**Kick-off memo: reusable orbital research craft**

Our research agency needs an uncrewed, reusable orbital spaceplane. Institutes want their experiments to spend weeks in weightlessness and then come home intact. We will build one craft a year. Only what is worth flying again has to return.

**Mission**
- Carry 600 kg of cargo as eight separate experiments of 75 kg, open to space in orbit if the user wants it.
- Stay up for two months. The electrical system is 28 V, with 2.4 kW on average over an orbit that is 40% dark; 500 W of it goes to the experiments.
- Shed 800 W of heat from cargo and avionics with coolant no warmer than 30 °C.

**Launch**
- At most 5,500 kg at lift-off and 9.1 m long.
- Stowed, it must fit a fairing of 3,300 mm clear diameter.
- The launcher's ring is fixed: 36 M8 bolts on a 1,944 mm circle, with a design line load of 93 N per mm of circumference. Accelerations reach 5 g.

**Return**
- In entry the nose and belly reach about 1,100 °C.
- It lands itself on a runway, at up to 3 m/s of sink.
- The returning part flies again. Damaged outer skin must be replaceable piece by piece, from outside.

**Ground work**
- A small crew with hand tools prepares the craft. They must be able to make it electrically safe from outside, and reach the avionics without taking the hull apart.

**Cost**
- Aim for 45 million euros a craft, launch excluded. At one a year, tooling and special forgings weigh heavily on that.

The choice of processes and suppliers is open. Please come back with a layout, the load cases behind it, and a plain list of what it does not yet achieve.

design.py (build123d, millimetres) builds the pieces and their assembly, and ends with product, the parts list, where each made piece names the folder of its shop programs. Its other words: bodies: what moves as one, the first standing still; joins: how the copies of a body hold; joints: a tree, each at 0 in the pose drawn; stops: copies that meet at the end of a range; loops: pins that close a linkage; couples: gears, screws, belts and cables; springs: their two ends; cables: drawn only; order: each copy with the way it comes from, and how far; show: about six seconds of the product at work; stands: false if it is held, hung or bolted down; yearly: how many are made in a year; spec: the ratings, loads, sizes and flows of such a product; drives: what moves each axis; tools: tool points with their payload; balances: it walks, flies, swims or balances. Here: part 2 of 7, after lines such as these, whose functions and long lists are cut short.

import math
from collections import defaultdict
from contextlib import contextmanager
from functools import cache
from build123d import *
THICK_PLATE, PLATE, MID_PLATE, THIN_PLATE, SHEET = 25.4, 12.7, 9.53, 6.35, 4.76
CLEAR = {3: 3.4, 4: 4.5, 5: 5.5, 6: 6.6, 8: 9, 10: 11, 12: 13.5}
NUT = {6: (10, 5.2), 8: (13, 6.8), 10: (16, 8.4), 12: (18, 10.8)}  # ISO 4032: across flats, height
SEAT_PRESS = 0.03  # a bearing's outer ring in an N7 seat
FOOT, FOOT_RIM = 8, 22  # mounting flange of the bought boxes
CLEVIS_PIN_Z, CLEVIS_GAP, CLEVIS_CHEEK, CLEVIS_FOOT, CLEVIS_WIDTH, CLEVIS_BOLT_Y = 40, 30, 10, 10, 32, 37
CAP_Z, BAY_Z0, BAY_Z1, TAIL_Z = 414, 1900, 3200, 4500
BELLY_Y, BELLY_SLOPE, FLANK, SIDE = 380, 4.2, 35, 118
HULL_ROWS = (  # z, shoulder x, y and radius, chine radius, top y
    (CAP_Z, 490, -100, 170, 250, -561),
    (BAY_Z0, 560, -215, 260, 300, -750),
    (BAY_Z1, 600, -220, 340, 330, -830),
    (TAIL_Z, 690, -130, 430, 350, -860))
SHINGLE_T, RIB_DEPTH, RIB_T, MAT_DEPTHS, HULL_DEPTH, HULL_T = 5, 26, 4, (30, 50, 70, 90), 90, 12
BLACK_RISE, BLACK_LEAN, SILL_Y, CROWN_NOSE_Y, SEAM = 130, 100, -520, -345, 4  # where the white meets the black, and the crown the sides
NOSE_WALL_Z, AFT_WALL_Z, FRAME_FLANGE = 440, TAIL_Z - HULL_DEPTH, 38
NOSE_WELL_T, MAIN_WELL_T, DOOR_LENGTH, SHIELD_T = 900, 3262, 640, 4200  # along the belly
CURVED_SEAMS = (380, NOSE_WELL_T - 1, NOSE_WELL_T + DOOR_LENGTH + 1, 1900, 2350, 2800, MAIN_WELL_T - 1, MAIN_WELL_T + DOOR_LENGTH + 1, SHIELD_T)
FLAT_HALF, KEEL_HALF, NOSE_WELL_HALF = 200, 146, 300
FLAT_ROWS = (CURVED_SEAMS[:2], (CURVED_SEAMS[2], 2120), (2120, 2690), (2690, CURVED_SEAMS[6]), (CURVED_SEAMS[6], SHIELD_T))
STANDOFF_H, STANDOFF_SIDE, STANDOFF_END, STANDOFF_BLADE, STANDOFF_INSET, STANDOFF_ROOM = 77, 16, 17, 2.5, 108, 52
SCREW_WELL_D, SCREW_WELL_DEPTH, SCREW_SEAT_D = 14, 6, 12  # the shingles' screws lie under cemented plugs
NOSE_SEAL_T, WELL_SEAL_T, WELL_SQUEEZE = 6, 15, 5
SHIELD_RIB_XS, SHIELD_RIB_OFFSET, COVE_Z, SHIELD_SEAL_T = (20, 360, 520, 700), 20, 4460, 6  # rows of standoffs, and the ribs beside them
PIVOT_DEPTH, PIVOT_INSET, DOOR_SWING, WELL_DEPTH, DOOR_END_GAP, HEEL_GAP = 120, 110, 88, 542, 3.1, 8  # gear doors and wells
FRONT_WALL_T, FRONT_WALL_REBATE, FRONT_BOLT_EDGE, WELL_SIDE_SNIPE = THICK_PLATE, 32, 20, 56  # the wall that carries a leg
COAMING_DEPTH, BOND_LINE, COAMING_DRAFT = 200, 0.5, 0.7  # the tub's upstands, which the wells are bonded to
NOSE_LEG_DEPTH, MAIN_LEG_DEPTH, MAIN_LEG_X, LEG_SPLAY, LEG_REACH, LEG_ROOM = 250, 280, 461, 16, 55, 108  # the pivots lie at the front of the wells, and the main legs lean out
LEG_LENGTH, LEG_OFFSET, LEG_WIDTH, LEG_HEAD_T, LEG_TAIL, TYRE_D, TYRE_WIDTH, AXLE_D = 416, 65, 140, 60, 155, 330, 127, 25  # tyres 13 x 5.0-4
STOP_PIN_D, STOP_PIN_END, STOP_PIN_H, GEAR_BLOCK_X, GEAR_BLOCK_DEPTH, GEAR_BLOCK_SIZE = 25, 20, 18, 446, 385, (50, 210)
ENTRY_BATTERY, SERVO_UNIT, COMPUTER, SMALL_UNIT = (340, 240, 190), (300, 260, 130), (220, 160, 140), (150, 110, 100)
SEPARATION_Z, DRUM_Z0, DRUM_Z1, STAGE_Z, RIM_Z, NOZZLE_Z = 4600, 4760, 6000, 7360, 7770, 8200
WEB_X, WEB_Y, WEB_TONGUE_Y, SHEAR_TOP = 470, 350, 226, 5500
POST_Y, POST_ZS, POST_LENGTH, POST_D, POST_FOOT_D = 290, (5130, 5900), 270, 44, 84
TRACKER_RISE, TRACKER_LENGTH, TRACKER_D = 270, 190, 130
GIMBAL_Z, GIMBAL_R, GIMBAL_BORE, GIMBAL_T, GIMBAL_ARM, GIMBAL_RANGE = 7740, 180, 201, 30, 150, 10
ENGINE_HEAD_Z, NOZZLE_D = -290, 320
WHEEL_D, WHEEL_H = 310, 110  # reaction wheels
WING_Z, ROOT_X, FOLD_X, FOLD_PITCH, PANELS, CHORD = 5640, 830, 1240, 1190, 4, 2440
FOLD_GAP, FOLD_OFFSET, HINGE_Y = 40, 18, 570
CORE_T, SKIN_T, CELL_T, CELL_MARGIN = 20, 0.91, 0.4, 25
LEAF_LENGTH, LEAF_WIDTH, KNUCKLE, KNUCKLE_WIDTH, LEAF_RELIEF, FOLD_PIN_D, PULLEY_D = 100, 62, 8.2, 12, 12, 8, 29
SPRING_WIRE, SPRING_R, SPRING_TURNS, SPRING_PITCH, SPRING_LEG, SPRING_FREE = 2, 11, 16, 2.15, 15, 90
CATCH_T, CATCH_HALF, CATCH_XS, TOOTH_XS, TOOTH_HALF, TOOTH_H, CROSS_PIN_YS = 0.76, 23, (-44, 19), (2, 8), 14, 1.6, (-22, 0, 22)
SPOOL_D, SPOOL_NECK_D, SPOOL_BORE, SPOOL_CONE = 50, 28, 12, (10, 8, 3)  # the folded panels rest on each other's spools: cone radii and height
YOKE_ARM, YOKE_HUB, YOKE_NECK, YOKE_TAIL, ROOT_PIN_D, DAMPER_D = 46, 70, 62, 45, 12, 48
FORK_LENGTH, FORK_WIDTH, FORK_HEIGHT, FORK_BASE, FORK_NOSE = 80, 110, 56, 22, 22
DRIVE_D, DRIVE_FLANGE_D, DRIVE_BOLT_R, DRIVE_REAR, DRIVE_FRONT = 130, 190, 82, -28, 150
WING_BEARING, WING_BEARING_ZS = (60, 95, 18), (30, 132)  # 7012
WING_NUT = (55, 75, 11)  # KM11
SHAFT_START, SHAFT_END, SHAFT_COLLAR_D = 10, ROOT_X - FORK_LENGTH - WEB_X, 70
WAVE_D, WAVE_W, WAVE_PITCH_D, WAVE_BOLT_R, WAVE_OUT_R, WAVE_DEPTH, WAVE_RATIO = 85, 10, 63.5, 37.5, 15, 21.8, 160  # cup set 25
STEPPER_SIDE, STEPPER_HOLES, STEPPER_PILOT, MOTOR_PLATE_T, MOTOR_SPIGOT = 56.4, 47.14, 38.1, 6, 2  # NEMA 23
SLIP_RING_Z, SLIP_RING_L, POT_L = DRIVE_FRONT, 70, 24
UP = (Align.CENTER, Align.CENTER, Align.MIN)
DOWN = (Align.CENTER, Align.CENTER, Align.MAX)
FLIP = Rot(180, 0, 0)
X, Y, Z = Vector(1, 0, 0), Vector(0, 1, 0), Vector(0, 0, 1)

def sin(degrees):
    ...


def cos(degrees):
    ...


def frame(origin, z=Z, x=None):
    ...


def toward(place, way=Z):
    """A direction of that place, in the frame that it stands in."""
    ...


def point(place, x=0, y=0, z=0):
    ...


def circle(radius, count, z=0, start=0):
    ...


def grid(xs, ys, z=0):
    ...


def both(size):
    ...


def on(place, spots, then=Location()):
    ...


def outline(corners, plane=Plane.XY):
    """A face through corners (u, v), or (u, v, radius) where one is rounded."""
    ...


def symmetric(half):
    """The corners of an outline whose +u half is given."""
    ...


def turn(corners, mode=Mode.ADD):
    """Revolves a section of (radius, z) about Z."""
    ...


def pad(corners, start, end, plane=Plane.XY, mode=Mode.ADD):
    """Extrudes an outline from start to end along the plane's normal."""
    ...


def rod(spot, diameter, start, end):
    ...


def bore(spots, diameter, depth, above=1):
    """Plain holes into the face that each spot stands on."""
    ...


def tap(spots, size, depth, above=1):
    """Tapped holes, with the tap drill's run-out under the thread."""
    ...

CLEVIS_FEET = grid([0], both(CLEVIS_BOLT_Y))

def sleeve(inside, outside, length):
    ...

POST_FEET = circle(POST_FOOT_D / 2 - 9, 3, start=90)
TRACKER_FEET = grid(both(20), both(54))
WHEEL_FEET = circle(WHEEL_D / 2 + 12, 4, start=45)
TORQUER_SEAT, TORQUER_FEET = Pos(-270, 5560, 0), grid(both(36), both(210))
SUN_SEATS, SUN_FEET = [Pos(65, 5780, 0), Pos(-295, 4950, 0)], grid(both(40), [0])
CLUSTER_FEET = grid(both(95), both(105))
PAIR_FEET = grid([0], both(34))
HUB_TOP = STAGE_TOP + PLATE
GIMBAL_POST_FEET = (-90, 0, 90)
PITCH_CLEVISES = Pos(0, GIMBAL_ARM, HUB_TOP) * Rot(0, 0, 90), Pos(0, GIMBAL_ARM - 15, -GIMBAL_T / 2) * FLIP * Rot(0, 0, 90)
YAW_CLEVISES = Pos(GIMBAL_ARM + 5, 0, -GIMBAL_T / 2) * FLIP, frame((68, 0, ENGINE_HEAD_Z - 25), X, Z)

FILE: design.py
@cache
def make_thruster_cluster():
    """Two roll thrusters and one that points aft, in a tapered case."""
    with BuildPart() as cluster:
        Box(220, 240, FOOT, align=UP)
        with BuildSketch(Plane.XY.offset(FOOT)):
            Rectangle(160, 240)
        with BuildSketch(Plane((0, 45, 120))):
            Rectangle(90, 90)
        loft()
        for mouth in (frame((35, 45, 80), X), frame((-35, 45, 80), -X), frame((0, 80, 80), Y)):
            add(mouth * Solid.make_cone(12, 30, 90))
            add(mouth * Pos(0, 0, 35) * Solid.make_cone(8, 28, 55), mode=Mode.SUBTRACT)
        bore(on(Pos(0, 0, FOOT), CLUSTER_FEET), CLEAR[5], FOOT)
    return cluster.part


@cache
def make_antenna():
    with BuildPart() as antenna:
        Box(220, 240, FOOT, align=UP)
        Box(160, 220, 22, align=UP)
        chamfer(antenna.edges().group_by(Axis.Z)[-1], 6)
        bore(on(Pos(0, 0, FOOT), CLUSTER_FEET), CLEAR[5], FOOT)
    return antenna.part


@cache
def make_gimbal_post():
    """Drawn about its pivot."""
    height = GIMBAL_Z - HUB_TOP
    with BuildPart() as post:
        pad(symmetric([(115, -height), (115, 30 - height, 20), (22, 26, 16)]), 0, PLATE)
        pad(symmetric([(70, 45 - height, 12), (0, -110, 12)]), 0, PLATE, mode=Mode.SUBTRACT)
        bore([Pos(0, 0, PLATE)], 12, PLATE)
        tap([frame((u, -height, PLATE / 2), -Y) for u in GIMBAL_POST_FEET], 8, 20)
    return post.part


@cache
def make_gimbal_ring():
    """Pitches on the posts about X, and carries the engine about Y."""
    with BuildPart() as ring:
        pad(symmetric([(90, -GIMBAL_R, 20), (GIMBAL_R, -90, 20), (GIMBAL_R, 90, 20), (90, GIMBAL_R, 20)]), *both(GIMBAL_T / 2))
        pad(symmetric([(GIMBAL_BORE / 2, -GIMBAL_BORE / 2, 60), (GIMBAL_BORE / 2, GIMBAL_BORE / 2, 60)]), *both(GIMBAL_T), mode=Mode.SUBTRACT)
        tap([frame((side * GIMBAL_R, 0, 0), X * side) for side in (1, -1)], 10, 20)
        bore([frame((0, side * GIMBAL_R, 0), Y * side) for side in (1, -1)], 12, GIMBAL_R - GIMBAL_BORE / 2)
        tap([seat * foot for seat in (PITCH_CLEVISES[1], YAW_CLEVISES[0]) for foot in grid([0], both(CLEVIS_BOLT_Y))], 6, 14)
    return ring.part


ENGINE_TRUNNIONS = [frame((0, side * (GIMBAL_BORE / 2 - 0.3), 0), Y * side) for side in (1, -1)]


@cache
def make_main_engine():
    """Injector head, chamber and bell, about its gimbal centre."""
    exit_r, exit_z = NOZZLE_D / 2, NOZZLE_Z - GIMBAL_Z
    with BuildPart() as engine:
        with BuildSketch(Plane.XZ):
            with BuildLine():
                Polyline((24, 60), (38, 0), (38, -240), (0, -240), (0, ENGINE_HEAD_Z - 100), (60, ENGINE_HEAD_Z - 100), (60, -260), (45, -245), (45, 0), (30, 60))
                ThreePointArc((30, 60), (112, 260), (exit_r, exit_z))
                Line((exit_r, exit_z), (exit_r - 4, exit_z))
                ThreePointArc((exit_r - 4, exit_z), (108, 260), (24, 60))
            make_face()
        revolve(axis=Axis.Z)
        add([rod(trunnion, 30, -60, 0) for trunnion in ENGINE_TRUNNIONS])
        add(YAW_CLEVISES[1] * Pos(-CLEVIS_WIDTH / 2, -50, -45) * Solid.make_box(CLEVIS_WIDTH, 100, 45))
        bore(ENGINE_TRUNNIONS, 10, 22)
        bore(on(YAW_CLEVISES[1], CLEVIS_FEET), 6, 16)
    return engine.part


@cache
def make_hold_down_post():
    """Carries the stowed wing's release cup."""
    r, foot = POST_D / 2, POST_FOOT_D / 2
    with BuildPart() as post:
        turn([(0, 0), (foot - 0.5, 0), (foot, 0.5), (foot, FOOT - 0.5), (foot - 0.5, FOOT), (r, FOOT, 2), (r, POST_LENGTH - 1), (r - 1, POST_LENGTH), (0, POST_LENGTH)])
        tap([Pos(0, 0, POST_LENGTH)], 16, 28)
        bore(on(Pos(0, 0, FOOT), POST_FEET), CLEAR[6], FOOT)
    return post.part


CUP_NOSE = ROOT_X + FOLD_OFFSET - WEB_X - POST_LENGTH - 0.05


@cache
def make_release_cup():
    """The first folded panel's spool seats on its nose. The tie cord is anchored inside, where two hot knives lie on it."""
    foot, tip, height = SPOOL_CONE
    with BuildPart() as cup:
        turn([(0, -22), (8, -22), (8, 0), (30, 0), (48, 20, 10), (48, 70), (40, 70), (20, 45), (SPOOL_NECK_D / 2, 45), (SPOOL_NECK_D / 2, CUP_NOSE),
              (foot, CUP_NOSE), (tip, CUP_NOSE + height), (SPOOL_BORE / 2, CUP_NOSE + height), (SPOOL_BORE / 2, 45), (0, 45)])
    return cup.part


@cache
def make_star_tracker():
    """A camera on a pedestal. It looks along X, square to the wing's axis, and the turning wing stays over 30 degrees from that line."""
    r, eye = TRACKER_D / 2, frame((0, 0, TRACKER_RISE), X)
    with BuildPart() as tracker:
        turn([(0, 0), (r, 0), (r, FOOT), (36, FOOT), (36, TRACKER_RISE), (0, TRACKER_RISE)])
        add(eye * Solid.revolve(outline([(0, -50), (46, -50), (46, 45), (34, 60), (r, TRACKER_LENGTH), (r - 3, TRACKER_LENGTH), (28, 65), (0, 65)], Plane.XZ), 360, Axis.Z))
        bore(on(Pos(0, 0, FOOT), TRACKER_FEET), CLEAR[6], FOOT)
    return tracker.part


@cache
def make_magnetic_torquer():
    with BuildPart() as torquer:
        with Locations((0, 0, 34)):
            Cylinder(24, 540, rotation=(90, 0, 0))
        with Locations(grid([0], both(210))):
            Box(90, 26, FOOT, align=UP)
            Box(54, 26, 62, align=UP)
        Box(26, 30, 14, align=UP)  # socket
        bore(on(Pos(0, 0, FOOT), TORQUER_FEET), CLEAR[4], FOOT)
    return torquer.part


@cache
def make_sun_sensor():
    with BuildPart() as sensor:
        Box(96, 60, FOOT, align=UP)
        turn([(0, 0), (30, 0), (30, 26), (24, 26), (14, 16), (0, 16)])
        bore(on(Pos(0, 0, FOOT), SUN_FEET), CLEAR[4], FOOT)
    return sensor.part


@cache
def make_wheel_case():
    """A reaction wheel's vented case and spindle."""
    r = WHEEL_D / 2
    with BuildPart() as case:
        turn([(0, 0), (r + 22, 0), (r + 22, FOOT), (r, FOOT), (r, WHEEL_H - 30), (60, WHEEL_H), (0, WHEEL_H)])
        turn([(30, 12), (r - 4, 12), (r - 4, WHEEL_H - 34), (30, WHEEL_H - 34), (30, 70), (15, 70), (15, 20), (30, 20)], Mode.SUBTRACT)
        bore(on(Pos(0, 0, FOOT), WHEEL_FEET), CLEAR[6], FOOT)
        bore([Pos(45, 0, WHEEL_H)], 8, 40)  # vent
    return case.part


@cache
def make_flywheel():
    r = WHEEL_D / 2 - 10
    with BuildPart() as wheel:
        turn([(15.03, 20.05), (28, 20.05), (28, 42), (r - 16, 42), (r - 16, 25), (r, 25), (r, 65), (r - 16, 65), (r - 16, 48), (28, 48), (28, 69.95), (15.03, 69.95)])
    return wheel.part


def flanged_can(diameter, height):
    """A round unit on an oval foot with two screws."""
    with BuildPart() as can:
        with BuildSketch():
            SlotOverall(88, 46, rotation=90)
        extrude(amount=FOOT)
        Cylinder(diameter / 2, height, align=UP)
        bore(on(Pos(0, 0, FOOT), PAIR_FEET), CLEAR[5], FOOT)
    return can.part


SEPARATION_NUT_H, SEPARATION_BOLT_L, BOLT_HEAD_H, PORT_LENGTH = 50, 66, 7.5, FOOT + THICK_PLATE + HULL_DEPTH


@cache
def make_separation_nut():
    """Its threaded segments, which a charge frees from the bolt, are not drawn."""
    with BuildPart() as nut:
        add(flanged_can(44, SEPARATION_NUT_H))
        bore([FLIP], 12.1, 25)
    return nut.part


@cache
def make_separation_bolt():
    """Stands outside the adapter, where a spanner draws it up after the modules are mated."""
    with BuildPart() as bolt:
        with BuildSketch():
            RegularPolygon(NUT[12][0] / 2, 6, major_radius=False)
        extrude(amount=BOLT_HEAD_H)
        Cylinder(6, SEPARATION_BOLT_L, align=DOWN)
    return bolt.part


@cache
def make_bolt_catcher():
    """Keeps the freed bolt on the service module."""
    with BuildPart() as catcher:
        add(flanged_can(36, 32))
        bore([FLIP], 21.2, BOLT_HEAD_H)
    return catcher.part


@cache
def make_service_port():
    """An arming plug or a drain valve: screwed on from inside, with a neck that reaches the outer surface."""
    return flanged_can(40, PORT_LENGTH)


@cache
def make_spring_pusher():
    """Drawn cocked, as one piece with its plunger."""
    with BuildPart() as pusher:
        add(flanged_can(40, 125))
        Cylinder(6, THICK_PLATE, align=DOWN)
    return pusher.part


@cache
def make_umbilical_half():
    with BuildPart() as half:
        add(flanged_can(44, 45))
        Cylinder(12, THICK_PLATE, align=DOWN)
    return half.part


# ---------------------------------------------------------------- wing drive: Z points outward from the web's face
WAVE_SEAT = Pos(0, 0, SHAFT_START - WAVE_DEPTH) * FLIP
MOTOR_SEAT = Pos(0, 0, DRIVE_REAR - MOTOR_PLATE_T)
WAVE_BOLTS, WAVE_OUT_BOLTS = circle(WAVE_BOLT_R, 12), circle(WAVE_OUT_R, 8)
DRIVE_END_BOLTS = circle(DRIVE_D / 2 - 8, 4, start=15)
STEPPER_FEET = grid(both(STEPPER_HOLES / 2), both(STEPPER_HOLES / 2))
FORK_BOLTS = grid(both(43), both(17))


@cache
def make_drive_housing():
    r, seat, land = DRIVE_D / 2, (WING_BEARING[1] - SEAT_PRESS) / 2, WING_BEARING[1] / 2 - 4
    inner, outer = WING_BEARING_ZS[0] + WING_BEARING[2], WING_BEARING_ZS[1]
    with BuildPart() as housing:
        turn([(r - 1, DRIVE_REAR), (r, DRIVE_REAR + 1), (r, 0), (DRIVE_FLANGE_D / 2, 0), (DRIVE_FLANGE_D / 2, 12), (r, 12, 2), (r, DRIVE_FRONT - 1), (r - 1, DRIVE_FRONT),
              (seat + 0.7, DRIVE_FRONT), (seat, DRIVE_FRONT - 0.7), (seat, outer), (land, outer), (land, inner), (seat, inner), (seat, DRIVE_REAR + 0.7), (seat + 0.7, DRIVE_REAR)])
        bore(circle(DRIVE_BOLT_R, 6, 12), CLEAR[8], 12)
        tap(on(Pos(0, 0, DRIVE_FRONT), DRIVE_END_BOLTS) + on(Pos(0, 0, DRIVE_REAR), DRIVE_END_BOLTS, FLIP), 5, 16)
    return housing.part


@cache
def make_spline_seat():
    """Centres the circular spline in the housing and carries the motor plate."""
    r, pilot, wave_z = DRIVE_D / 2, WING_BEARING[1] / 2 - 0.04, WAVE_SEAT.position.Z
    with BuildPart() as seat:
        turn([(WAVE_D / 2 + 0.5, DRIVE_REAR - 3), (r, DRIVE_REAR - 3), (r, DRIVE_REAR), (pilot, DRIVE_REAR), (pilot, wave_z + 11), (pilot - 1, wave_z + 12), (33, wave_z + 12), (33, wave_z),
              (WAVE_D / 2 + 0.02, wave_z), (WAVE_D / 2 + 0.02, DRIVE_REAR - 2.5)])
        bore(on(WAVE_SEAT, WAVE_BOLTS), 4, 12)
        bore(on(Pos(0, 0, DRIVE_REAR), DRIVE_END_BOLTS), CLEAR[5], 3)
    return seat.part


@cache
def make_motor_plate():
    """Its spigot fits the bore that centres the circular spline."""
    pilot, spigot, top = STEPPER_PILOT / 2 + 0.015, WAVE_D / 2, MOTOR_PLATE_T + MOTOR_SPIGOT
    with BuildPart() as plate:
        turn([(pilot + 0.5, 0), (DRIVE_D / 2 - 0.5, 0), (DRIVE_D / 2, 0.5), (DRIVE_D / 2, MOTOR_PLATE_T), (spigot, MOTOR_PLATE_T), (spigot, top), (pilot, top), (pilot, 0.5)])
        bore(on(Pos(0, 0, MOTOR_PLATE_T), DRIVE_END_BOLTS), CLEAR[5], MOTOR_PLATE_T)
        bore(on(Pos(0, 0, top), STEPPER_FEET), 4, top)
    return plate.part


@cache
def make_wing_shaft():
    r, collar, shoulder = WING_BEARING[0] / 2, SHAFT_COLLAR_D / 2, WING_BEARING_ZS[1] + WING_BEARING[2]
    crest, root, seat = WING_NUT[0] / 2, WING_NUT[0] / 2 - 1.5, WING_BEARING_ZS[0]
    with BuildPart() as shaft:
        turn([(0, SHAFT_START - 4), (9.5, SHAFT_START - 4), (9.98, SHAFT_START - 3.5), (9.98, SHAFT_START), (root, SHAFT_START), (crest, SHAFT_START + 1.5), (crest, seat - 4), (root, seat - 4), (root, seat + 1),
              (r - 0.5, seat + 1), (r, seat + 1.5), (r, shoulder), (collar - 0.5, shoulder), (collar - 0.02, shoulder + 0.5), (collar - 0.02, SHAFT_END - 14, 2),
              (59, SHAFT_END - 14), (60, SHAFT_END - 13), (60, SHAFT_END), (0, SHAFT_END)])
        tap(on(Pos(0, 0, SHAFT_START) * FLIP, WAVE_OUT_BOLTS), 4, 11)
        bore(on(Pos(0, 0, SHAFT_END), FORK_BOLTS), CLEAR[8], 14)
    return shaft.part


@cache
def lock_nut(thread, outside, height):
    with BuildPart() as nut:
        add(sleeve(thread, outside, height))
        with PolarLocations(outside / 2, 4):
            Box(5, 6, 3 * height, mode=Mode.SUBTRACT)
    return nut.part


@cache
def make_circular_spline():
    with BuildPart() as ring:
        add(sleeve(1.002 * WAVE_PITCH_D, WAVE_D, WAVE_W))
        with Locations(WAVE_BOLTS):
            Hole(CLEAR[4] / 2)
    return ring.part


@cache
def make_flexspline():
    r, low = 0.4965 * WAVE_PITCH_D, -WAVE_DEPTH
    with BuildPart() as cup:
        turn([(10, low), (20, low), (20, low + 0.4), (r, low + 0.4, 3), (r, WAVE_W), (r - 1.1, WAVE_W), (r - 1.1, low + 1.2, 2), (20, low + 1.2), (20, low + 5.3), (10, low + 5.3)])
        with Locations(WAVE_OUT_BOLTS):
            Hole(CLEAR[4] / 2)
    return cup.part


@cache
def make_wave_generator():
    with BuildPart() as plug:
        turn([(0, 0), (0.475 * WAVE_PITCH_D, 0), (0.475 * WAVE_PITCH_D, WAVE_W - 0.3), (12.5, WAVE_W - 0.3), (12.5, WAVE_W + 7), (0, WAVE_W + 7)])
        Hole(4)
        bore([frame((12.5, 0, WAVE_W + 3.5), X)], 4, 10)
    return plug.part


@cache
def make_stepper():
    with BuildPart() as motor:
        Box(STEPPER_SIDE, STEPPER_SIDE, 56, align=DOWN)
        chamfer(motor.edges().filter_by(Axis.Z), 3)
        add([rod(foot, 9.6, -56, -5) for foot in STEPPER_FEET], mode=Mode.SUBTRACT)
        bore(STEPPER_FEET, 5.1, 5)
        Cylinder(STEPPER_PILOT / 2, 1.6, align=UP)
        bore([Pos(0, 0, 1.6)], 8.06, 50)
    return motor.part


@cache
def make_stepper_shaft():
    with BuildPart() as shaft:
        add(rod(Location(), 8, -48.3, 21))
        with Locations((4.5, 0, 21)):
            Box(2, 8, 15, align=DOWN, mode=Mode.SUBTRACT)
    return shaft.part


@cache
def make_slip_ring_case():
    with BuildPart() as case:
        turn([(44.05, 0), (DRIVE_D / 2, 0), (DRIVE_D / 2, FOOT), (52, FOOT), (52, SLIP_RING_L), (44.05, SLIP_RING_L), (44.05, 60.05), (48, 60.05), (48, 9.95), (44.05, 9.95)])
        bore(on(Pos(0, 0, FOOT), DRIVE_END_BOLTS), CLEAR[5], FOOT)
        bore(circle(48, 3, SLIP_RING_L), 3, 8)
    return case.part


@cache
def make_slip_ring_rotor():
    with BuildPart() as rotor:
        turn([(SHAFT_COLLAR_D / 2, 2), (44, 2), (44, 10), (47, 10), (47, 60), (44, 60), (44, SLIP_RING_L - 1), (SHAFT_COLLAR_D / 2, SLIP_RING_L - 1)])
    return rotor.part


@cache
def make_potentiometer_track():
    with BuildPart() as track:
        add(sleeve(84.1, 104, POT_L))
        bore(circle(48, 3, POT_L), CLEAR[3], POT_L)
    return track.part


@cache
def make_potentiometer_wiper():
    with BuildPart() as wiper:
        add(Pos(0, 0, 1) * sleeve(SHAFT_COLLAR_D, 84, POT_L - 1))
    return wiper.part


# ---------------------------------------------------------------- wing: X points outward, the cells face +Z
YOKE_LENGTH, PANEL_LENGTH = FOLD_X - ROOT_X, FOLD_PITCH - FOLD_GAP
FORK_FOOT = frame((-FORK_LENGTH, 0, 0), X, Y)
DAMPER_SEAT, DAMPER_FEET = frame((0, FORK_WIDTH / 2, 0), Y, X), grid([-36], both(14))
LEAF_UNDER, LEAF_TOP = FOLD_OFFSET - CORE_T / 2, FOLD_OFFSET + CORE_T / 2
TIES = grid([WING_Z + YOKE_LENGTH - FOLD_PITCH / 2 - z for z in POST_ZS], both(POST_Y))  # over the posts when folded; every second panel is turned round
CATCH_FEET = grid([CATCH_XS[0] + 8], (-14, 0, 14), LEAF_TOP)


@cache
def make_root_fork():
    """Drawn about the root hinge; the open yoke's tail lies under its bridge."""
    gap, half = YOKE_HUB / 2 + 0.2, FORK_HEIGHT / 2
    with BuildPart() as fork:
        pad([(-FORK_LENGTH, -FORK_WIDTH / 2, 3), (FORK_NOSE, -FORK_WIDTH / 2, 3), (FORK_NOSE, FORK_WIDTH / 2, 3), (-FORK_LENGTH, FORK_WIDTH / 2, 3)], -half, half)
        for floor, top in ((FORK_BASE - FORK_LENGTH, CORE_T / 2), (-FORK_NOSE, half)):
            pad([(floor, -gap, 8), (2 * FORK_NOSE, -gap), (2 * FORK_NOSE, gap), (floor, gap, 8)], -half, top, mode=Mode.SUBTRACT)
        bore([DAMPER_SEAT], ROOT_PIN_D, FORK_WIDTH)
        tap(on(FORK_FOOT, FORK_BOLTS, FLIP), 8, 20)
        tap(on(DAMPER_SEAT, DAMPER_FEET), 5, 13)
    return fork.part


def fold_seats(length):
    """The two hinge axes' places at the outer end of a yoke or panel whose axis lies toward -Z."""
    return [Pos(length, y, -FOLD_OFFSET) for y in both(HINGE_Y)]

@cache
def make_yoke():
    """A V of two arms and a cross bar, drawn about the root hinge."""
    edge, tip, hub = YOKE_LENGTH - FOLD_GAP / 2, HINGE_Y + LEAF_WIDTH / 2 + 16, YOKE_HUB / 2
    side = [(-YOKE_TAIL, hub, 3), (YOKE_NECK, hub, 12), (edge - LEAF_LENGTH, tip, 20), (edge, tip, 5)]
    with BuildPart() as yoke:
        pad([(u, -v, r) for u, v, r in side] + side[::-1], *both(CORE_T / 2))
        pad([(YOKE_NECK + YOKE_ARM, 0, 25), (edge - 35, -tip + 60, 12), (edge - 35, tip - 60, 12)], *both(CORE_T), mode=Mode.SUBTRACT)
        for seat in fold_seats(YOKE_LENGTH):
            add(seat * Solid.extrude(leaf_pocket(), Z * 3 * CORE_T), mode=Mode.SUBTRACT)
        bore([frame((0, hub, 0), Y)], ROOT_PIN_D, YOKE_HUB)
        bore(grid([0], CROSS_PIN_YS, CORE_T / 2), 4, CORE_T)
    return yoke.part


def leaf_pocket():
    half = LEAF_WIDTH / 2 + 0.05
    return outline([(0, -half), (0, half), (-LEAF_LENGTH, half, 8), (-LEAF_LENGTH, -half, 8)])


@cache
def make_fold_leaf():
    """Half of a fold hinge, about its axis. Two of them butt at x = 0 when the wing is open."""
    half = LEAF_WIDTH / 2
    with BuildPart() as leaf:
        pad([(0, -half), (0, half), (-LEAF_LENGTH, half, 8), (-LEAF_LENGTH, -half, 8)], LEAF_RELIEF, LEAF_TOP)
        pad([(-FOLD_GAP / 2 - 2, -half), (-FOLD_GAP / 2 - 2, half), (-LEAF_LENGTH, half, 8), (-LEAF_LENGTH, -half, 8)], LEAF_UNDER, LEAF_RELIEF)
        pad([(-KNUCKLE, half - KNUCKLE_WIDTH), (0, half - KNUCKLE_WIDTH), (0, half), (-KNUCKLE, half)], 0, LEAF_RELIEF)
        with Locations((0, half - KNUCKLE_WIDTH / 2, 0)):
            Box(2 * KNUCKLE, KNUCKLE_WIDTH, 2 * KNUCKLE)
        pad([(-x, y) for x, y in ((TOOTH_XS[0], -TOOTH_HALF), (TOOTH_XS[0], TOOTH_HALF), (TOOTH_XS[1], TOOTH_HALF), (TOOTH_XS[1], -TOOTH_HALF))], LEAF_TOP, LEAF_TOP + TOOTH_H)
        bore([frame((0, half, 0), Y)], FOLD_PIN_D, KNUCKLE_WIDTH + 1)
        tap(CATCH_FEET, 5, 13)
    return leaf.part


@cache
def make_fold_catch():
    """A spring strip on one leaf. The other leaf's tooth comes up under its tip, lifts it with 7 N and drops into its window, which locks the fold open.
    It is set against the tooth before its screws are drawn up. 230 N m on a fold pull it with 4.1 kN: 190 MPa on the tooth, 340 in the strip.."""
    (root, tip), half = CATCH_XS, TOOTH_HALF + 1
    near, far = root + 16, TOOTH_XS[1] + 0.04
    with BuildPart() as strip:
        pad([(root, -CATCH_HALF, 2), (tip, -CATCH_HALF, 6), (tip, CATCH_HALF, 6), (root, CATCH_HALF, 2)], LEAF_TOP, LEAF_TOP + CATCH_T)
        pad([(near, -half, 5), (far, -half, 1), (far, half, 1), (near, half, 5)], LEAF_TOP, LEAF_TOP + CATCH_T, mode=Mode.SUBTRACT)
        bore(CATCH_FEET, CLEAR[5], 0)
    return strip.part


@cache
def make_fold_pin():
    """Bonded into one leaf and free in the other."""
    r, pulley, end = FOLD_PIN_D / 2 - 0.025, PULLEY_D / 2, -LEAF_WIDTH - 0.2
    with BuildPart() as pin:
        turn([(0, 9), (pulley, 9), (pulley, 6.5), (pulley - 3, 6.5), (pulley - 3, 3.5), (pulley, 3.5), (pulley, 1), (6, 1), (6, 0), (r, 0),
              (r, end), (3, end), (3, end - 0.8), (r, end - 0.8), (r, end - 2.5), (r - 0.5, end - 3), (0, end - 3)])
    return pin.part


@cache
def make_pin_clip():
    """DIN 6799, size 6."""
    with BuildPart() as clip:
        with BuildSketch():
            Circle(6)
            Circle(3, mode=Mode.SUBTRACT)
            with Locations((6, 0)):
                Rectangle(12, 5.3, mode=Mode.SUBTRACT)
        extrude(amount=0.7)
    return clip.part


@cache
def make_spring_arbor():
    length, r = LEAF_WIDTH - 2 * KNUCKLE_WIDTH - 0.2, SPRING_R - SPRING_WIRE / 2 - 1
    with BuildPart() as arbor:
        turn([(FOLD_PIN_D / 2 + 0.05, 0), (r - 0.5, 0), (r, 0.5), (r, length - 0.5), (r - 0.5, length), (FOLD_PIN_D / 2 + 0.05, length)])
    return arbor.part


@cache
def make_fold_spring():
    half = SPRING_TURNS * SPRING_PITCH / 2
    with BuildPart() as spring:
        Cylinder(SPRING_R + SPRING_WIRE / 2 - 0.02, 2 * half + SPRING_WIRE, rotation=(90, 0, 0))
        add([rod(frame((0, -side * half, SPRING_R), X * side), SPRING_WIRE - 0.1, 0, SPRING_LEG) for side in (-1, 1)])
        Cylinder(SPRING_R - SPRING_WIRE / 2, 4 * half, rotation=(90, 0, 0), mode=Mode.SUBTRACT)
    return spring.part


@cache
def make_root_damper():
    """Spring motor, damper and latch of the root fold; its barrel is the first synchronising pulley."""
    with BuildPart() as case:
        pad([(0, -DAMPER_D / 2), (0, DAMPER_D / 2), (-46, DAMPER_D / 2, 4), (-46, -DAMPER_D / 2, 4)], 0, FOOT)
        Cylinder(DAMPER_D / 2, 62, align=UP)
        bore([FLIP], ROOT_PIN_D + 0.06, 50)
        bore(on(Pos(0, 0, FOOT), DAMPER_FEET), CLEAR[5], FOOT)
    return case.part


@cache
def make_root_pin():
    with BuildPart() as pin:
        add(rod(Location(), ROOT_PIN_D - 0.04, -FORK_WIDTH, 49.9))
        bore([frame((0, ROOT_PIN_D / 2, y - FORK_WIDTH / 2), Y) for y in CROSS_PIN_YS], 4, ROOT_PIN_D)
    return pin.part


def panel_blank(thickness, tie_hole, margin=0):
    with BuildPart() as blank:
        with BuildSketch():
            RectangleRounded(PANEL_LENGTH - 2 * margin, CHORD - 2 * margin, 6)
            with Locations(TIES):
                Circle(tie_hole / 2, mode=Mode.SUBTRACT)
        extrude(amount=thickness / 2, both=True)
    return blank.part


def panel_core(ends):
    with BuildPart() as core:
        add(panel_blank(CORE_T, SPOOL_D + 0.4))
        for half_turn in ends:
            add([Rot(0, 0, half_turn) * seat * Solid.extrude(leaf_pocket(), Z * 3 * CORE_T) for seat in fold_seats(FOLD_PITCH / 2)], mode=Mode.SUBTRACT)
    return core.part


@cache
def make_panel_core():
    return panel_core((0, 180))


@cache
def make_tip_core():
    return panel_core((0,))


def panel_skin(ends):
    """Notched for the catches."""
    root, half = CATCH_XS[0] - 1, CATCH_HALF + 1
    with BuildPart() as skin:
        add(panel_blank(SKIN_T, SPOOL_NECK_D + 0.4))
        for seat in (Rot(0, 0, half_turn) * seat for half_turn in ends for seat in fold_seats(FOLD_PITCH / 2)):
            pad([(0, -half), (0, half), (root, half, 3), (root, -half, 3)], 0, 3 * CORE_T, Plane(seat), Mode.SUBTRACT)
    return skin.part


@cache
def make_panel_skin():
    return panel_skin((0, 180))


@cache
def make_tip_skin():
    return panel_skin((0,))


@cache
def make_tie_spool():
    """Bonded between a panel's skins. Folded, its cone sits in the next one's cup, and the tie cord draws the four onto the release cup.."""
    (foot, tip, height), r, neck, end = SPOOL_CONE, SPOOL_D / 2, SPOOL_NECK_D / 2, FOLD_OFFSET - 0.02
    with BuildPart() as spool:
        turn([(SPOOL_BORE / 2, height + 0.5 - end), (tip, height + 0.5 - end), (foot + 0.3, -end), (neck, -end), (neck, -CORE_T / 2), (r, -CORE_T / 2), (r, CORE_T / 2), (neck, CORE_T / 2), (neck, end),
              (foot, end), (tip, end + height), (SPOOL_BORE / 2, end + height)])
    return spool.part


@cache
def make_tie_cap():
    """The tie cord's tensioner."""
    with BuildPart() as cap:
        turn([(10.2, 0), (SPOOL_NECK_D / 2, 0), (SPOOL_NECK_D / 2, 12), (8, 18), (0, 18), (0, 4), (8, 4)])
    return cap.part


@cache
def make_solar_cells():
    """Six by four strings on their insulating film."""
    along, across = (PANEL_LENGTH - 2 * CELL_MARGIN) / 4, (CHORD - 2 * CELL_MARGIN) / 6
    with BuildPart() as cells:
        add(panel_blank(CELL_T, SPOOL_D, CELL_MARGIN))
        with BuildSketch():
            with GridLocations(along, across, 4, 6):
                Rectangle(along - 10, across - 10)
            with Locations(TIES):
                Circle(SPOOL_D / 2, mode=Mode.SUBTRACT)
        extrude(amount=1.5 * CELL_T)
    return cells.part


# ---------------------------------------------------------------- re-entry module: its outer form
FAR = 1500
RIGHT, LEFT = 1, -1
ALONG, OUTWARD = Vector(0, sin(BELLY_SLOPE), cos(BELLY_SLOPE)), Vector(0, cos(BELLY_SLOPE), -sin(BELLY_SLOPE))
BELLY = frame((0, BELLY_Y - CAP_Z * ALONG.Y / ALONG.Z, 0), ALONG, X)  # Y points out of the belly, Z aft along it
MAIN_LEG = Pos(MAIN_LEG_X, -MAIN_LEG_DEPTH) * Rot(0, 0, -LEG_SPLAY)
WELL_FLARE = MAIN_LEG * Pos(LEG_ROOM, 0)  # a main well's outer side leans with its leg
STATIONS = (CAP_Z - 120, BAY_Z0, BAY_Z1, TAIL_Z + 120)
HULL_INSIDE = HULL_DEPTH + HULL_T


def normal(angle):
    return Vector(sin(angle), -cos(angle), 0)


def discs(z):
    """Centre and radius of the crown, the shoulder and the chine at that station."""
    a, b = next((pair for pair in zip(HULL_ROWS, HULL_ROWS[1:]) if z <= pair[1][0]), HULL_ROWS[-2:])
    _, x, y, shoulder, chine, top = (u + (v - u) * (z - a[0]) / (b[0] - a[0]) for u, v in zip(a, b))
    centre, chine_y = Vector(x, y, z), BELLY_Y + (z - CAP_Z) * ALONG.Y / ALONG.Z - chine
    crown = (centre.dot(normal(FLANK)) + shoulder + top * cos(FLANK)) / (1 - cos(FLANK))
    chine_x = (centre.dot(normal(SIDE)) + shoulder - chine + chine_y * cos(SIDE)) / sin(SIDE)
    return (Vector(0, top + crown, z), crown), (centre, shoulder), (Vector(chine_x, chine_y, z), chine)


def skin_point(angle, z, depth=0, along=0):
    """Where the surface faces that way, moved on toward the belly along its tangent. A flat counts from its crown, or from its chine."""
    centre, radius = discs(z)[(angle > FLANK) + (angle >= SIDE)]
    return centre + normal(angle) * (radius - depth) + normal(angle + 90) * along


def flank_x(y, z, depth=0):
    return (skin_point(FLANK, z, depth).dot(normal(FLANK)) + y * cos(FLANK)) / sin(FLANK)


def section(z, depth):
    crown, shoulder, chine = discs(z)
    arcs = [[centre + normal(angle) * (radius - depth) for angle in (first, (first + last) / 2, last)]
            for (centre, radius), first, last in ((crown, -FLANK, FLANK), (shoulder, FLANK, SIDE), (chine, SIDE, 180))]
    arcs += [[Vector(-p.X, p.Y, z) for p in arc[::-1]] for arc in arcs[:0:-1]]
    return Wire([edge for arc, following in zip(arcs, [*arcs[1:], arcs[0]]) for edge in (Edge.make_three_point_arc(*arc), Edge.make_line(arc[2], following[0]))])


def ruled(sections):
    """Joins like sections by straight lines. Between two straight edges, which are parallel, lies a plane."""
    def strip(a, b):
        return Face(Wire.make_polygon([a @ 0, a @ 1, b @ 1, b @ 0])) if a.geom_type == GeomType.LINE else Face.make_surface_from_curves(a, b)
    sides = [strip(*pair) for near, far in zip(sections, sections[1:]) for pair in zip(near.edges(), far.edges())]
    return Solid(Shell([Face(sections[0]), *sides, Face(sections[-1])])).fix().clean()


@cache
def hull(depth):
    """All that lies deeper than that under the outer surface."""
    return ruled([section(z, depth) for z in STATIONS])


def zone(corners):
    return ruled([Wire.make_polygon([(x, y, z) for x, y in corners(z)]) for z in STATIONS])


@cache
def belly_zone(shift=0):
    """What lies below the line where black meets white, or that far beyond it."""
    def corners(z):
        edge = skin_point(SIDE, z, 0, -BLACK_RISE) + Y * shift
        outer, inner = edge + normal(BLACK_LEAN) * 300, edge - normal(BLACK_LEAN) * 135
        return symmetric([(inner.X, inner.Y), (outer.X, outer.Y), (outer.X, FAR)])
    return zone(corners)


def seam_y(z):
    return SILL_Y + (CROWN_NOSE_Y - SILL_Y) * max(BAY_Z0 - z, 0) / (BAY_Z0 - CAP_Z)


@cache
def crown_zone(shift=0):
    return zone(lambda z: symmetric([(FAR, -FAR), (FAR, seam_y(z) + shift)]))


def slab(z0, z1, x0=-FAR, x1=FAR, y0=-FAR, y1=FAR):
    return Solid.make_box(x1 - x0, y1 - y0, z1 - z0, Plane((x0, y0, z0)))


def belly_slab(t0, t1, x0=-FAR, x1=FAR):
    """Between two cuts square to the belly, and aft of the nose cap."""
    return BELLY * slab(t0, t1, x0, x1, -2 * FAR, 200) & slab(CAP_Z + SEAM, 2 * TAIL_Z, y0=-2 * FAR)


def belly_way(angle):
    return toward(BELLY, normal(angle))


def flared(back=0):
    """What lies that far inboard of the right main well's outer side."""
    return BELLY * WELL_FLARE * slab(0, TAIL_Z, -FAR, -back)


def flare_x(depth):
    return WELL_FLARE.position.X - (depth + WELL_FLARE.position.Y) * sin(LEG_SPLAY) / cos(LEG_SPLAY)


def mirrored(shape, side):
    return shape if side == RIGHT else shape.mirror(Plane.YZ)


def mirrored_spot(spot, side):
    def image(v):
        return Vector(side * v.X, v.Y, v.Z)
    return frame(image(spot.position), image(toward(spot)), image(toward(spot, X)))


@cache
def screw_well():
    """A well as a 118 degree drill leaves it, with a countersunk hole in its floor."""
    r, seat, hole = SCREW_WELL_D / 2, SCREW_SEAT_D / 2, CLEAR[5] / 2
    with BuildPart(mode=Mode.PRIVATE) as well:
        turn([(0, 1), (r, 1), (r, -SCREW_WELL_DEPTH), (0, -SCREW_WELL_DEPTH - r * math.tan(math.radians(31)))])
        turn([(0, -SCREW_WELL_DEPTH), (seat, -SCREW_WELL_DEPTH), (hole, hole - seat - SCREW_WELL_DEPTH), (hole, -16), (0, -16)])
    return well.part


def skinned(room, outside, holes=(), sunk=(), pierced=()):
    """A shell: the room that its mould's core leaves, cut to the outer surface. Holes, sunk screw seats and the ways for standoffs are drilled."""
    with BuildPart() as shell:
        add(room)
        add(outside, mode=Mode.INTERSECT)
        if holes:
            bore(holes, CLEAR[5], HULL_T + 4, 3)
        if sunk:
            add([spot * screw_well() for spot in sunk], mode=Mode.SUBTRACT)
        if pierced:  # a standoff is pushed through, and its head shades the hole
            bore(pierced, STANDOFF_SIDE, 5, HULL_DEPTH)
    return shell.part


# ---------------------------------------------------------------- belly: shingles on standoffs, over fillers and mats
def seat_at(angle, t, along=0, x=None):
    """A standoff's foot on the hull, t along the belly. Its blade is soft along X of this place."""
    def foot(z):
        at = skin_point(angle, z, HULL_DEPTH, along)
        return at if x is None else Vector(x, at.Y, z)
    z = t
    for _ in range(4):
        z += t - (foot(z) - BELLY.position).dot(ALONG)
    out = normal(angle + 90).cross(foot(z + 1) - foot(z)).normalized()
    return frame(foot(z), out, out.cross(normal(angle + 90)))


def slant(seat):
    """How much thinner a layer is square to the surface than across the section."""
    return math.sqrt(1 - toward(seat).Z ** 2) or 1


def outer_spots(seats):
    return [seat * Pos(0, 0, HULL_DEPTH * slant(seat)) for seat in seats]


def stations(t0, t1):
    inset = min(STANDOFF_INSET, (t1 - t0) / 4)
    return max(t0, CAP_Z) + inset, t1 - inset


HEEL_R = round(math.hypot(PIVOT_INSET, PIVOT_DEPTH))  # a gear door's hinge edge swings inward on this arc
NOSE_DOOR_XS, MAIN_DOOR_X = (SEAM / 2, NOSE_WELL_HALF - 6 - HEEL_R + PIVOT_INSET), FLAT_HALF + HEEL_GAP
NOSE_PIVOT_X, MAIN_PIVOT_X = NOSE_DOOR_XS[1] - PIVOT_INSET, MAIN_DOOR_X + PIVOT_INSET


def well_openings(end_gap=WELL_SEAL_T - WELL_SQUEEZE):
    nose, main = (BELLY * slab(t - end_gap, t + DOOR_LENGTH + end_gap, *xs, -330, 50) for t, xs in ((NOSE_WELL_T, both(NOSE_WELL_HALF)), (MAIN_WELL_T, (KEEL_HALF, FAR))))
    return [nose, *(mirrored(main & flared(), side) for side in (RIGHT, LEFT))]


def curved_edge(row):
    """The inner edge of a row of curved shingles."""
    return NOSE_DOOR_XS[1] + HEEL_GAP if row == 1 else FLAT_HALF + SEAM


def curved_pull(row):
    return {0: 108, 6: 125}.get(row, 150)


def curved_seats(row):
    lines = {0: ((170, 0), (SIDE, -65), (75, 0)), 1: ((163, 0), (SIDE, -65)), 6: ((122, 0), (SIDE, -90))}.get(row, ((176, 0), (SIDE, -65)))
    seats = [(angle, t, along) for angle, along in lines for t in stations(*CURVED_SEAMS[row:row + 2])]
    if row == 6:  # the main well takes up more of the chine at its front
        seats[0] = SIDE, seats[0][1], -30
    return [seat_at(*seat) for seat in seats]


def flat_seats(row):
    t0, t1 = FLAT_ROWS[row]
    ends, half = stations(t0, t1), KEEL_HALF if t1 > MAIN_WELL_T else FLAT_HALF
    return [seat_at(180, t, x=x) for x in both(half - 50) for t in ((*ends, sum(ends) / 2) if t1 - t0 > 800 else ends)]


def door_seats(t0, xs):
    return [seat_at(180, t, x=x) for x in xs for t in stations(t0, t0 + DOOR_LENGTH)]


NOSE_DOOR_SEATS = door_seats(NOSE_WELL_T, (50, 180))
MAIN_DOOR_SEATS = door_seats(MAIN_WELL_T, (250,)) + [seat_at(170, t) for t in stations(MAIN_WELL_T, MAIN_WELL_T + DOOR_LENGTH)]
SHIELD_SEATS = [seat_at(180, t, x=x) for x in SHIELD_RIB_XS[:2] for t in (4250, 4358)] + [seat_at(180, 4300, x=SHIELD_RIB_XS[2] - 20), seat_at(122, 4300)]
SHIELD_AFT_SEATS = [frame((x, y, AFT_WALL_Z), Z, X) for x, y in zip(SHIELD_RIB_XS[1:], (480, 500, 420))]


def pads(seats):
    """Bosses inside a shingle, which the standoffs bear on."""
    return [seat * Solid.make_cone(11, 29, 16, Plane.XY.offset(STANDOFF_H)) for seat in seats]


def rib_grid(seats, pull, width, draft):
    """Two cross ribs inside the standoffs and a spine between them, as blades along the pull."""
    at = BELLY * Rot(0, 0, pull - 180)
    spots = [(at.inverse() * seat * Pos(0, 0, STANDOFF_H)).position for seat in seats]
    u0, u1, t0, t1, level = min(p.X for p in spots), max(p.X for p in spots), min(p.Z for p in spots) + 45, max(p.Z for p in spots) - 45, max(p.Y for p in spots)

    def plan(y):
        w, mid = width / 2 + (y - level + 160) * sin(draft), (u0 + u1) / 2
        half = [(u0 - w, t0 - w), (u1 + w, t0 - w), (u1 + w, t0 + w), (mid + w, t0 + w), (mid + w, t1 - w), (u1 + w, t1 - w), (u1 + w, t1 + w), (u0 - w, t1 + w),
                (u0 - w, t1 - w), (mid - w, t1 - w), (mid - w, t0 + w), (u0 - w, t0 + w)]
        return at * Wire.make_polygon([(u, y, t) for u, t in half])
    return Solid.make_loft([plan(level - 210), plan(level + 190)], ruled=True)


def shingle_room(region, seats, pull):
    ribs = rib_grid(seats, pull, RIB_T - 1, 0.7) - hull(RIB_DEPTH)
    return (region - hull(SHINGLE_T)).fuse(ribs, *pads(seats))


def standoff_rooms(seats, pull):
    """Holes along the pull, through a filler."""
    return [rod(frame(point(seat, z=HULL_DEPTH - 17), belly_way(pull)), STANDOFF_ROOM, -90, 90) for seat in seats]


def filler_room(region, seats, pull):
    return region.cut(hull(MAT_DEPTHS[0]), rib_grid(seats, pull, 4 * RIB_T, 0), *standoff_rooms(seats, pull))


def curved_region(row, filler=False):
    """The fillers butt under the seams of the shingles, and against the seals of the wells."""
    (t0, t1), back = CURVED_SEAMS[row:row + 2], 0 if filler else SEAM / 2
    strip = belly_slab(t0 + back, t1 - back, curved_edge(row))
    strip = strip - crown_zone(SEAM / 2) if row == 0 else strip & belly_zone(SEAM / 2)
    strip = strip - flared() if row == 6 else strip
    return strip.cut(*well_openings()) if filler else strip


@cache
def curved_shingle_room(row):
    return shingle_room(curved_region(row), curved_seats(row), curved_pull(row))


@cache
def make_curved_shingle(row, side):
    if side == LEFT:
        return mirrored(make_curved_shingle(row, RIGHT), side)
    return skinned(curved_shingle_room(row), hull(0), sunk=outer_spots(curved_seats(row)))


@cache
def curved_filler_room(row):
    return filler_room(curved_region(row, True), curved_seats(row), curved_pull(row))


@cache
def make_curved_filler(row, side):
    return mirrored(make_curved_filler(row, RIGHT), side) if side == LEFT else skinned(curved_filler_room(row), hull(SHINGLE_T))


@cache
def flat_shingle_room(row):
    t0, t1 = FLAT_ROWS[row]
    return shingle_room(belly_slab(t0 + SEAM / 2, t1 - SEAM / 2, *both(FLAT_HALF)) - crown_zone(450), flat_seats(row), 180)


@cache
def make_flat_shingle(row):
    return skinned(flat_shingle_room(row), hull(0), sunk=outer_spots(flat_seats(row)))


def flat_filler(t0, t1, x0, x1, seats):
    """On the flat of the belly, cut from sheet."""
    with BuildPart() as layer:
        add(BELLY * slab(t0, t1, x0, x1, -MAT_DEPTHS[0], -SHINGLE_T))
        add([*standoff_rooms(seats, 180), rib_grid(seats, 180, 4 * RIB_T, 0)], mode=Mode.SUBTRACT)
    return layer.part


@cache
def make_flat_filler(row):
    t0, t1 = FLAT_ROWS[row]
    with BuildPart() as filler:
        add(flat_filler(max(t0, CAP_Z + SEAM + 1), t1, *both(FLAT_HALF + SEAM), flat_seats(row)))
        add(well_openings(), mode=Mode.SUBTRACT)
    return filler.part


BELLY_SEATS = [seat for row in range(8) for seat in curved_seats(row)] + [seat for row in range(5) for seat in flat_seats(row) if seat.position.X > 0]
SIDE_SEATS = curved_seats(0)[4:]
TUB_SEATS = [seat for seat in BELLY_SEATS if seat.position.Y > 0]
MAT_PULL = 150


@cache
def mat_room(layer):
    region = belly_slab(0, SHIELD_T, 0) & belly_zone()
    return region.cut(hull(MAT_DEPTHS[layer + 1]), *well_openings())


@cache
def make_belly_mat(layer, side):
    return mirrored(make_belly_mat(layer, RIGHT), side) if side == LEFT else skinned(mat_room(layer), hull(MAT_DEPTHS[layer]), pierced=TUB_SEATS)


@cache
def cheek_mat_room():
    """Behind the first shingle, where it climbs over the shoulder."""
    return belly_slab(0, CURVED_SEAMS[1], 0).cut(belly_zone(), crown_zone(), hull(HULL_DEPTH))


@cache
def make_cheek_mat(side):
    return mirrored(skinned(cheek_mat_room(), hull(MAT_DEPTHS[0]), pierced=SIDE_SEATS), side)


@cache
def make_shingle_standoff():
    """A blade between two tapped ends: stiff against air pressure, soft one way in the skin's plane."""
    half, blade = STANDOFF_SIDE / 2, STANDOFF_BLADE / 2
    with BuildPart() as standoff:
        pad(symmetric([(half, 0), (half, STANDOFF_END), (blade, STANDOFF_END, 5), (blade, STANDOFF_H - STANDOFF_END, 5), (half, STANDOFF_H - STANDOFF_END), (half, STANDOFF_H)]), -half, half, Plane.XZ)
        tap([FLIP, Pos(0, 0, STANDOFF_H)], 5, 12.5)
    return standoff.part


# ---------------------------------------------------------------- gear doors and wells
def door_region(t0, xs, end=0):
    return BELLY * slab(t0 + end, t0 + DOOR_LENGTH - end, *xs, -300, 50)


def main_door_region(back, x0=MAIN_DOOR_X, end=0):
    return door_region(MAIN_WELL_T, (x0, FAR), end) & flared(back)


def door_pivot(t0, x):
    """On a door's axis, which lies behind the insulation, at half its length; X points to a main door's free edge."""
    return BELLY * Pos(x, -PIVOT_DEPTH, t0 + DOOR_LENGTH / 2)


NOSE_PIVOT = door_pivot(NOSE_WELL_T, NOSE_PIVOT_X) * Rot(0, 180, 0)
MAIN_PIVOT = door_pivot(MAIN_WELL_T, MAIN_PIVOT_X)
PANEL_DEPTH, PANEL_HEEL = HULL_DEPTH * ALONG.Z, HEEL_R - 8
DOOR_ANCHOR_A, DOOR_JACK_AHEAD = 28, 85
NOSE_STACK_XS = WELL_SEAL_T - WELL_SQUEEZE / 2, NOSE_DOOR_XS[1]


def door_clevis(pivot, ahead=DOOR_JACK_AHEAD):
    """The actuator stands ahead of the door's middle, beside the damper of the stowed leg."""
    return Pos(-ALONG * ahead) * pivot * frame((53, PIVOT_DEPTH - PANEL_DEPTH - MID_PLATE, 0), -Y, X)


@cache
def nose_door_room():
    return shingle_room(door_region(NOSE_WELL_T, NOSE_DOOR_XS), NOSE_DOOR_SEATS, 180)


@cache
def make_nose_door_shingle():
    return skinned(nose_door_room(), hull(0), sunk=outer_spots(NOSE_DOOR_SEATS))


@cache
def make_nose_door_filler():
    return flat_filler(NOSE_WELL_T, NOSE_WELL_T + DOOR_LENGTH, *NOSE_STACK_XS, NOSE_DOOR_SEATS)


@cache
def make_nose_door_mat():
    with BuildPart() as mat:
        add(BELLY * slab(NOSE_WELL_T, NOSE_WELL_T + DOOR_LENGTH, *NOSE_STACK_XS, -MAT_DEPTHS[1], -MAT_DEPTHS[0]))
        bore(NOSE_DOOR_SEATS, STANDOFF_SIDE, 0, HULL_DEPTH)
    return mat.part


@cache
def make_nose_door_panel():
    with BuildPart() as panel:
        add(BELLY * slab(NOSE_WELL_T + MID_PLATE, NOSE_WELL_T + DOOR_LENGTH - MID_PLATE, SEAM, NOSE_PIVOT_X + PANEL_HEEL, -PANEL_DEPTH - MID_PLATE, -PANEL_DEPTH))
        bore(NOSE_DOOR_SEATS, CLEAR[5], MID_PLATE + 1)
        bore([door_clevis(NOSE_PIVOT, ahead) * foot for ahead in both(DOOR_JACK_AHEAD) for foot in CLEVIS_FEET], 6, MID_PLATE + 1)  # either door takes one pair
    return panel.part


@cache
def main_door_room(layer):
    """Layer -2 is the shingle, -1 the filler, 0 to 2 the mats."""
    if layer == -2:
        return shingle_room(main_door_region(6), MAIN_DOOR_SEATS, 180)
    if layer == -1:
        return filler_room(main_door_region(WELL_SEAL_T - WELL_SQUEEZE), MAIN_DOOR_SEATS, 180)
    return main_door_region(WELL_SEAL_T - WELL_SQUEEZE) - hull(MAT_DEPTHS[layer + 1])


@cache
def make_main_door_shingle(side):
    return mirrored(skinned(main_door_room(-2), hull(0), sunk=outer_spots(MAIN_DOOR_SEATS)), side)


@cache
def make_main_door_filler(side):
    return mirrored(skinned(main_door_room(-1), hull(SHINGLE_T)), side)


@cache
def make_main_door_mat(layer, side):
    return mirrored(skinned(main_door_room(layer), hull(MAT_DEPTHS[layer]), pierced=MAIN_DOOR_SEATS), side)


MAIN_PANEL_INSIDE = HULL_DEPTH + MID_PLATE / ALONG.Z


@cache
def make_main_door_panel(side):
    plan = main_door_region(WELL_SEAL_T + WELL_SQUEEZE, MAIN_PIVOT_X - PANEL_HEEL, MID_PLATE)
    with BuildPart() as panel:
        add(skinned(plan - hull(MAIN_PANEL_INSIDE), hull(HULL_DEPTH), MAIN_DOOR_SEATS))
        bore(on(door_clevis(MAIN_PIVOT), CLEVIS_FEET), 6, MID_PLATE + 1)
    return mirrored(panel.part, side)


@cache
def make_door_rib():
    """Drawn about the door's pivot; it stands on the cold side of the mats."""
    outside = PIVOT_DEPTH - PANEL_DEPTH
    with BuildPart() as rib:
        pad([(-90, outside), (-90, outside - 14, 3), (-14, -14, 12), (14, -14, 12), (56, outside - 14, 3), (56, outside)], *both(MID_PLATE / 2))
        bore([Pos(0, 0, MID_PLATE / 2)], 8, MID_PLATE)
    return rib.part


@cache
def make_heel_seal():
    """Drawn about a door's pivot. It fills the arc behind the hinge edge and wipes the well's seal."""
    with BuildPart() as seal:
        Cylinder(HEEL_R, DOOR_LENGTH)
        add(slab(-FAR, FAR, -FAR, -PIVOT_INSET, PIVOT_DEPTH - PANEL_DEPTH, PIVOT_DEPTH - SHINGLE_T), mode=Mode.INTERSECT)
    return seal.part


@cache
def make_centre_seal():
    """On the free edge of each nose door; the two press on each other."""
    with BuildPart() as seal:
        add(BELLY * slab(NOSE_WELL_T, NOSE_WELL_T + DOOR_LENGTH, -WELL_SQUEEZE / 2, NOSE_STACK_XS[0], -PANEL_DEPTH, -SHINGLE_T))
    return seal.part


WELLS = {"nose": (NOSE_WELL_T, -NOSE_WELL_HALF, NOSE_WELL_HALF, Pos(0, -NOSE_LEG_DEPTH), both(NOSE_PIVOT_X)),  # start, sides at the roof, leg, door pivots
         "main": (MAIN_WELL_T, KEEL_HALF, flare_x(WELL_DEPTH), MAIN_LEG, (MAIN_PIVOT_X,))}


@cache
def well_seal_room(well):
    t0, *_, pivots = WELLS[well]
    ends = t0 + WELL_SQUEEZE, t0 + DOOR_LENGTH - WELL_SQUEEZE
    jambs = [BELLY * rod(Pos(x, -PIVOT_DEPTH, 0), 2 * (HEEL_R - WELL_SQUEEZE), *ends) for x in pivots]
    doors = door_region(t0, pivots, WELL_SQUEEZE) if well == "nose" else main_door_region(WELL_SEAL_T, *pivots, WELL_SQUEEZE)
    return well_openings()[well == "main"].cut(hull(HULL_DEPTH), doors, *jambs)


@cache
def make_well_seal(well, side=RIGHT):
    """A frame that lines the opening from the shingles to the hull; the shut doors press into it all round."""
    return mirrored(skinned(well_seal_room(well), hull(SHINGLE_T)), side)


WALL_FOOT, SIDE_WALL_BOLTS, BRACKET_FEET = HULL_INSIDE * ALONG.Z, (250, 375, 500), both(32)  # the walls stand on the inside of the tub
LEG_Z = LEG_REACH - DOOR_LENGTH / 2 - DOOR_END_GAP  # from the middle of the well
LEG_SPREAD, LEG_BRACKET_FEET, FLARE_BOLTS = LEG_WIDTH / 2 + 0.5 + THICK_PLATE / 2, (-45, 20, 85, 150, 205), (-20, 100, 220)
LEG_BOLTS = grid(both(LEG_SPREAD), [-rise for rise in LEG_BRACKET_FEET])
GEAR_BLOCK = BELLY * Pos(GEAR_BLOCK_X, -GEAR_BLOCK_DEPTH, MAIN_WELL_T - DOOR_END_GAP - FRONT_WALL_T)  # on a main well's front wall
GEAR_BLOCK_FEET = grid([0], (-60, 0, 60))
GEAR_BLOCK_BOLTS = [Pos(GEAR_BLOCK_X, GEAR_BLOCK.position.Y + y, BAY_Z1 + HULL_T) * FLIP for y in (-92, -32, 28, 88)]
WALL_Z, FRONT_WALL_Z = DOOR_LENGTH / 2 + DOOR_END_GAP + PLATE / 2, -DOOR_LENGTH / 2 - DOOR_END_GAP - FRONT_WALL_T / 2
WELL_FRONT_Z, FRONT_FLARE_BOLTS = FRONT_WALL_Z - FRONT_BOLT_EDGE, (-12, 117, 178)  # these screws pass between those of the outer leg bracket
ROOF = frame((0, -WELL_DEPTH - PLATE, 0), -Y, X)  # its upper face; v runs aft
ROOF_UNDER = frame((0, -WELL_DEPTH, 0), Y, X)
WINCH_SEAT, WINCH_FEET = Pos(400, 60, 0) * Rot(0, 0, 90), (-55, 0, 55)
ROOF_UNITS = {"nose": [("Flight computer", COMPUTER, Pos(x, -225, 0)) for x in both(140)] +
              [(kind, SMALL_UNIT, Pos(x, y, 0)) for kind, x, y in (("Inertial unit", -175, 120), ("Navigation receiver", -175, 250), ("Radio", 175, 120), ("Radar altimeter", 175, 250))], "main": []}
ROOF_BOARDS = {"nose": Pos(0, 190, 0) * Rot(0, 0, 90), "main": Pos(280, -220, 0)}
ROOF_HOLES = {"nose": Pos(0, -40, 0), "main": Pos(410, -110, 0)}


def roof_bolts(well):
    _, x0, x1, *_ = WELLS[well]
    return x0 + 40, (x0 + x1) / 2, x1 - 40


def roof_anchors(well):
    """The clevis of each door's actuator, under a roof."""
    return on(ROOF_UNDER, [Pos(x + (DOOR_ANCHOR_A if well == "main" or x < 0 else -DOOR_ANCHOR_A), DOOR_JACK_AHEAD, 0) for x in WELLS[well][-1]])


def tub_chine(t):
    """Where the inside of the tub starts to curve, t along the belly, and its radius."""
    centre, radius = discs(point(BELLY, 0, -WALL_FOOT, t).Z)[2]
    return centre.X - 4 * BOND_LINE, radius - HULL_INSIDE


def flare_foot(t):
    """Where the outer side of a main well meets the tub, measured up that side."""
    rise = 0
    for _ in range(12):
        at = point(BELLY * WELL_FLARE, THIN_PLATE, -rise, t)
        centre, radius = discs(at.Z)[2]
        rise += (at - centre).length - radius + HULL_INSIDE + 2 * BOND_LINE
    return rise


def coamings():
    """Upstands inside the tub, behind the walls of the wells, with gaps for the heads of their screws. They take a leg's load in shear."""
    def blade(x0, x1, t0, t1):
        def plan(depth):
            less = (depth - WALL_FOOT) * sin(COAMING_DRAFT)
            return BELLY * Wire.make_polygon([(x, -depth, t) for x, t in ((x0 + less, t0 + less), (x1 - less, t0 + less), (x1 - less, t1 - less), (x0 + less, t1 - less))])
        return Solid.make_loft([plan(WALL_FOOT - 4), plan(COAMING_DEPTH)], ruled=True)
    inboard, reach, blades = KEEL_HALF - THIN_PLATE - BOND_LINE, WALL_Z - PLATE / 2 + BOND_LINE, []
    for well, side, ends in (("nose", RIGHT, (-1, 1)), ("main", RIGHT, (1,)), ("main", LEFT, (1,))):
        t0, x0, x1, _, pivots = WELLS[well]
        for end in ends:
            heads = sorted([*pivots, *(x for x in both(LEG_SPREAD) if end < 0)])
            edges = [x0 + 2, *(x + gap for x in heads for gap in both(10)), x1 - 2]
            ts = sorted(t0 + DOOR_LENGTH / 2 + end * (reach + (PLATE if end > 0 else FRONT_WALL_T) + more) for more in (0, HULL_T))
            blades += [blade(*sorted((side * a, side * b)), *ts) for a, b in zip(edges[::2], edges[1::2])]
        if well == "main":
            blades.append(blade(*sorted((side * inboard, side * (inboard - HULL_T))), t0, t0 + DOOR_LENGTH))
    return blades
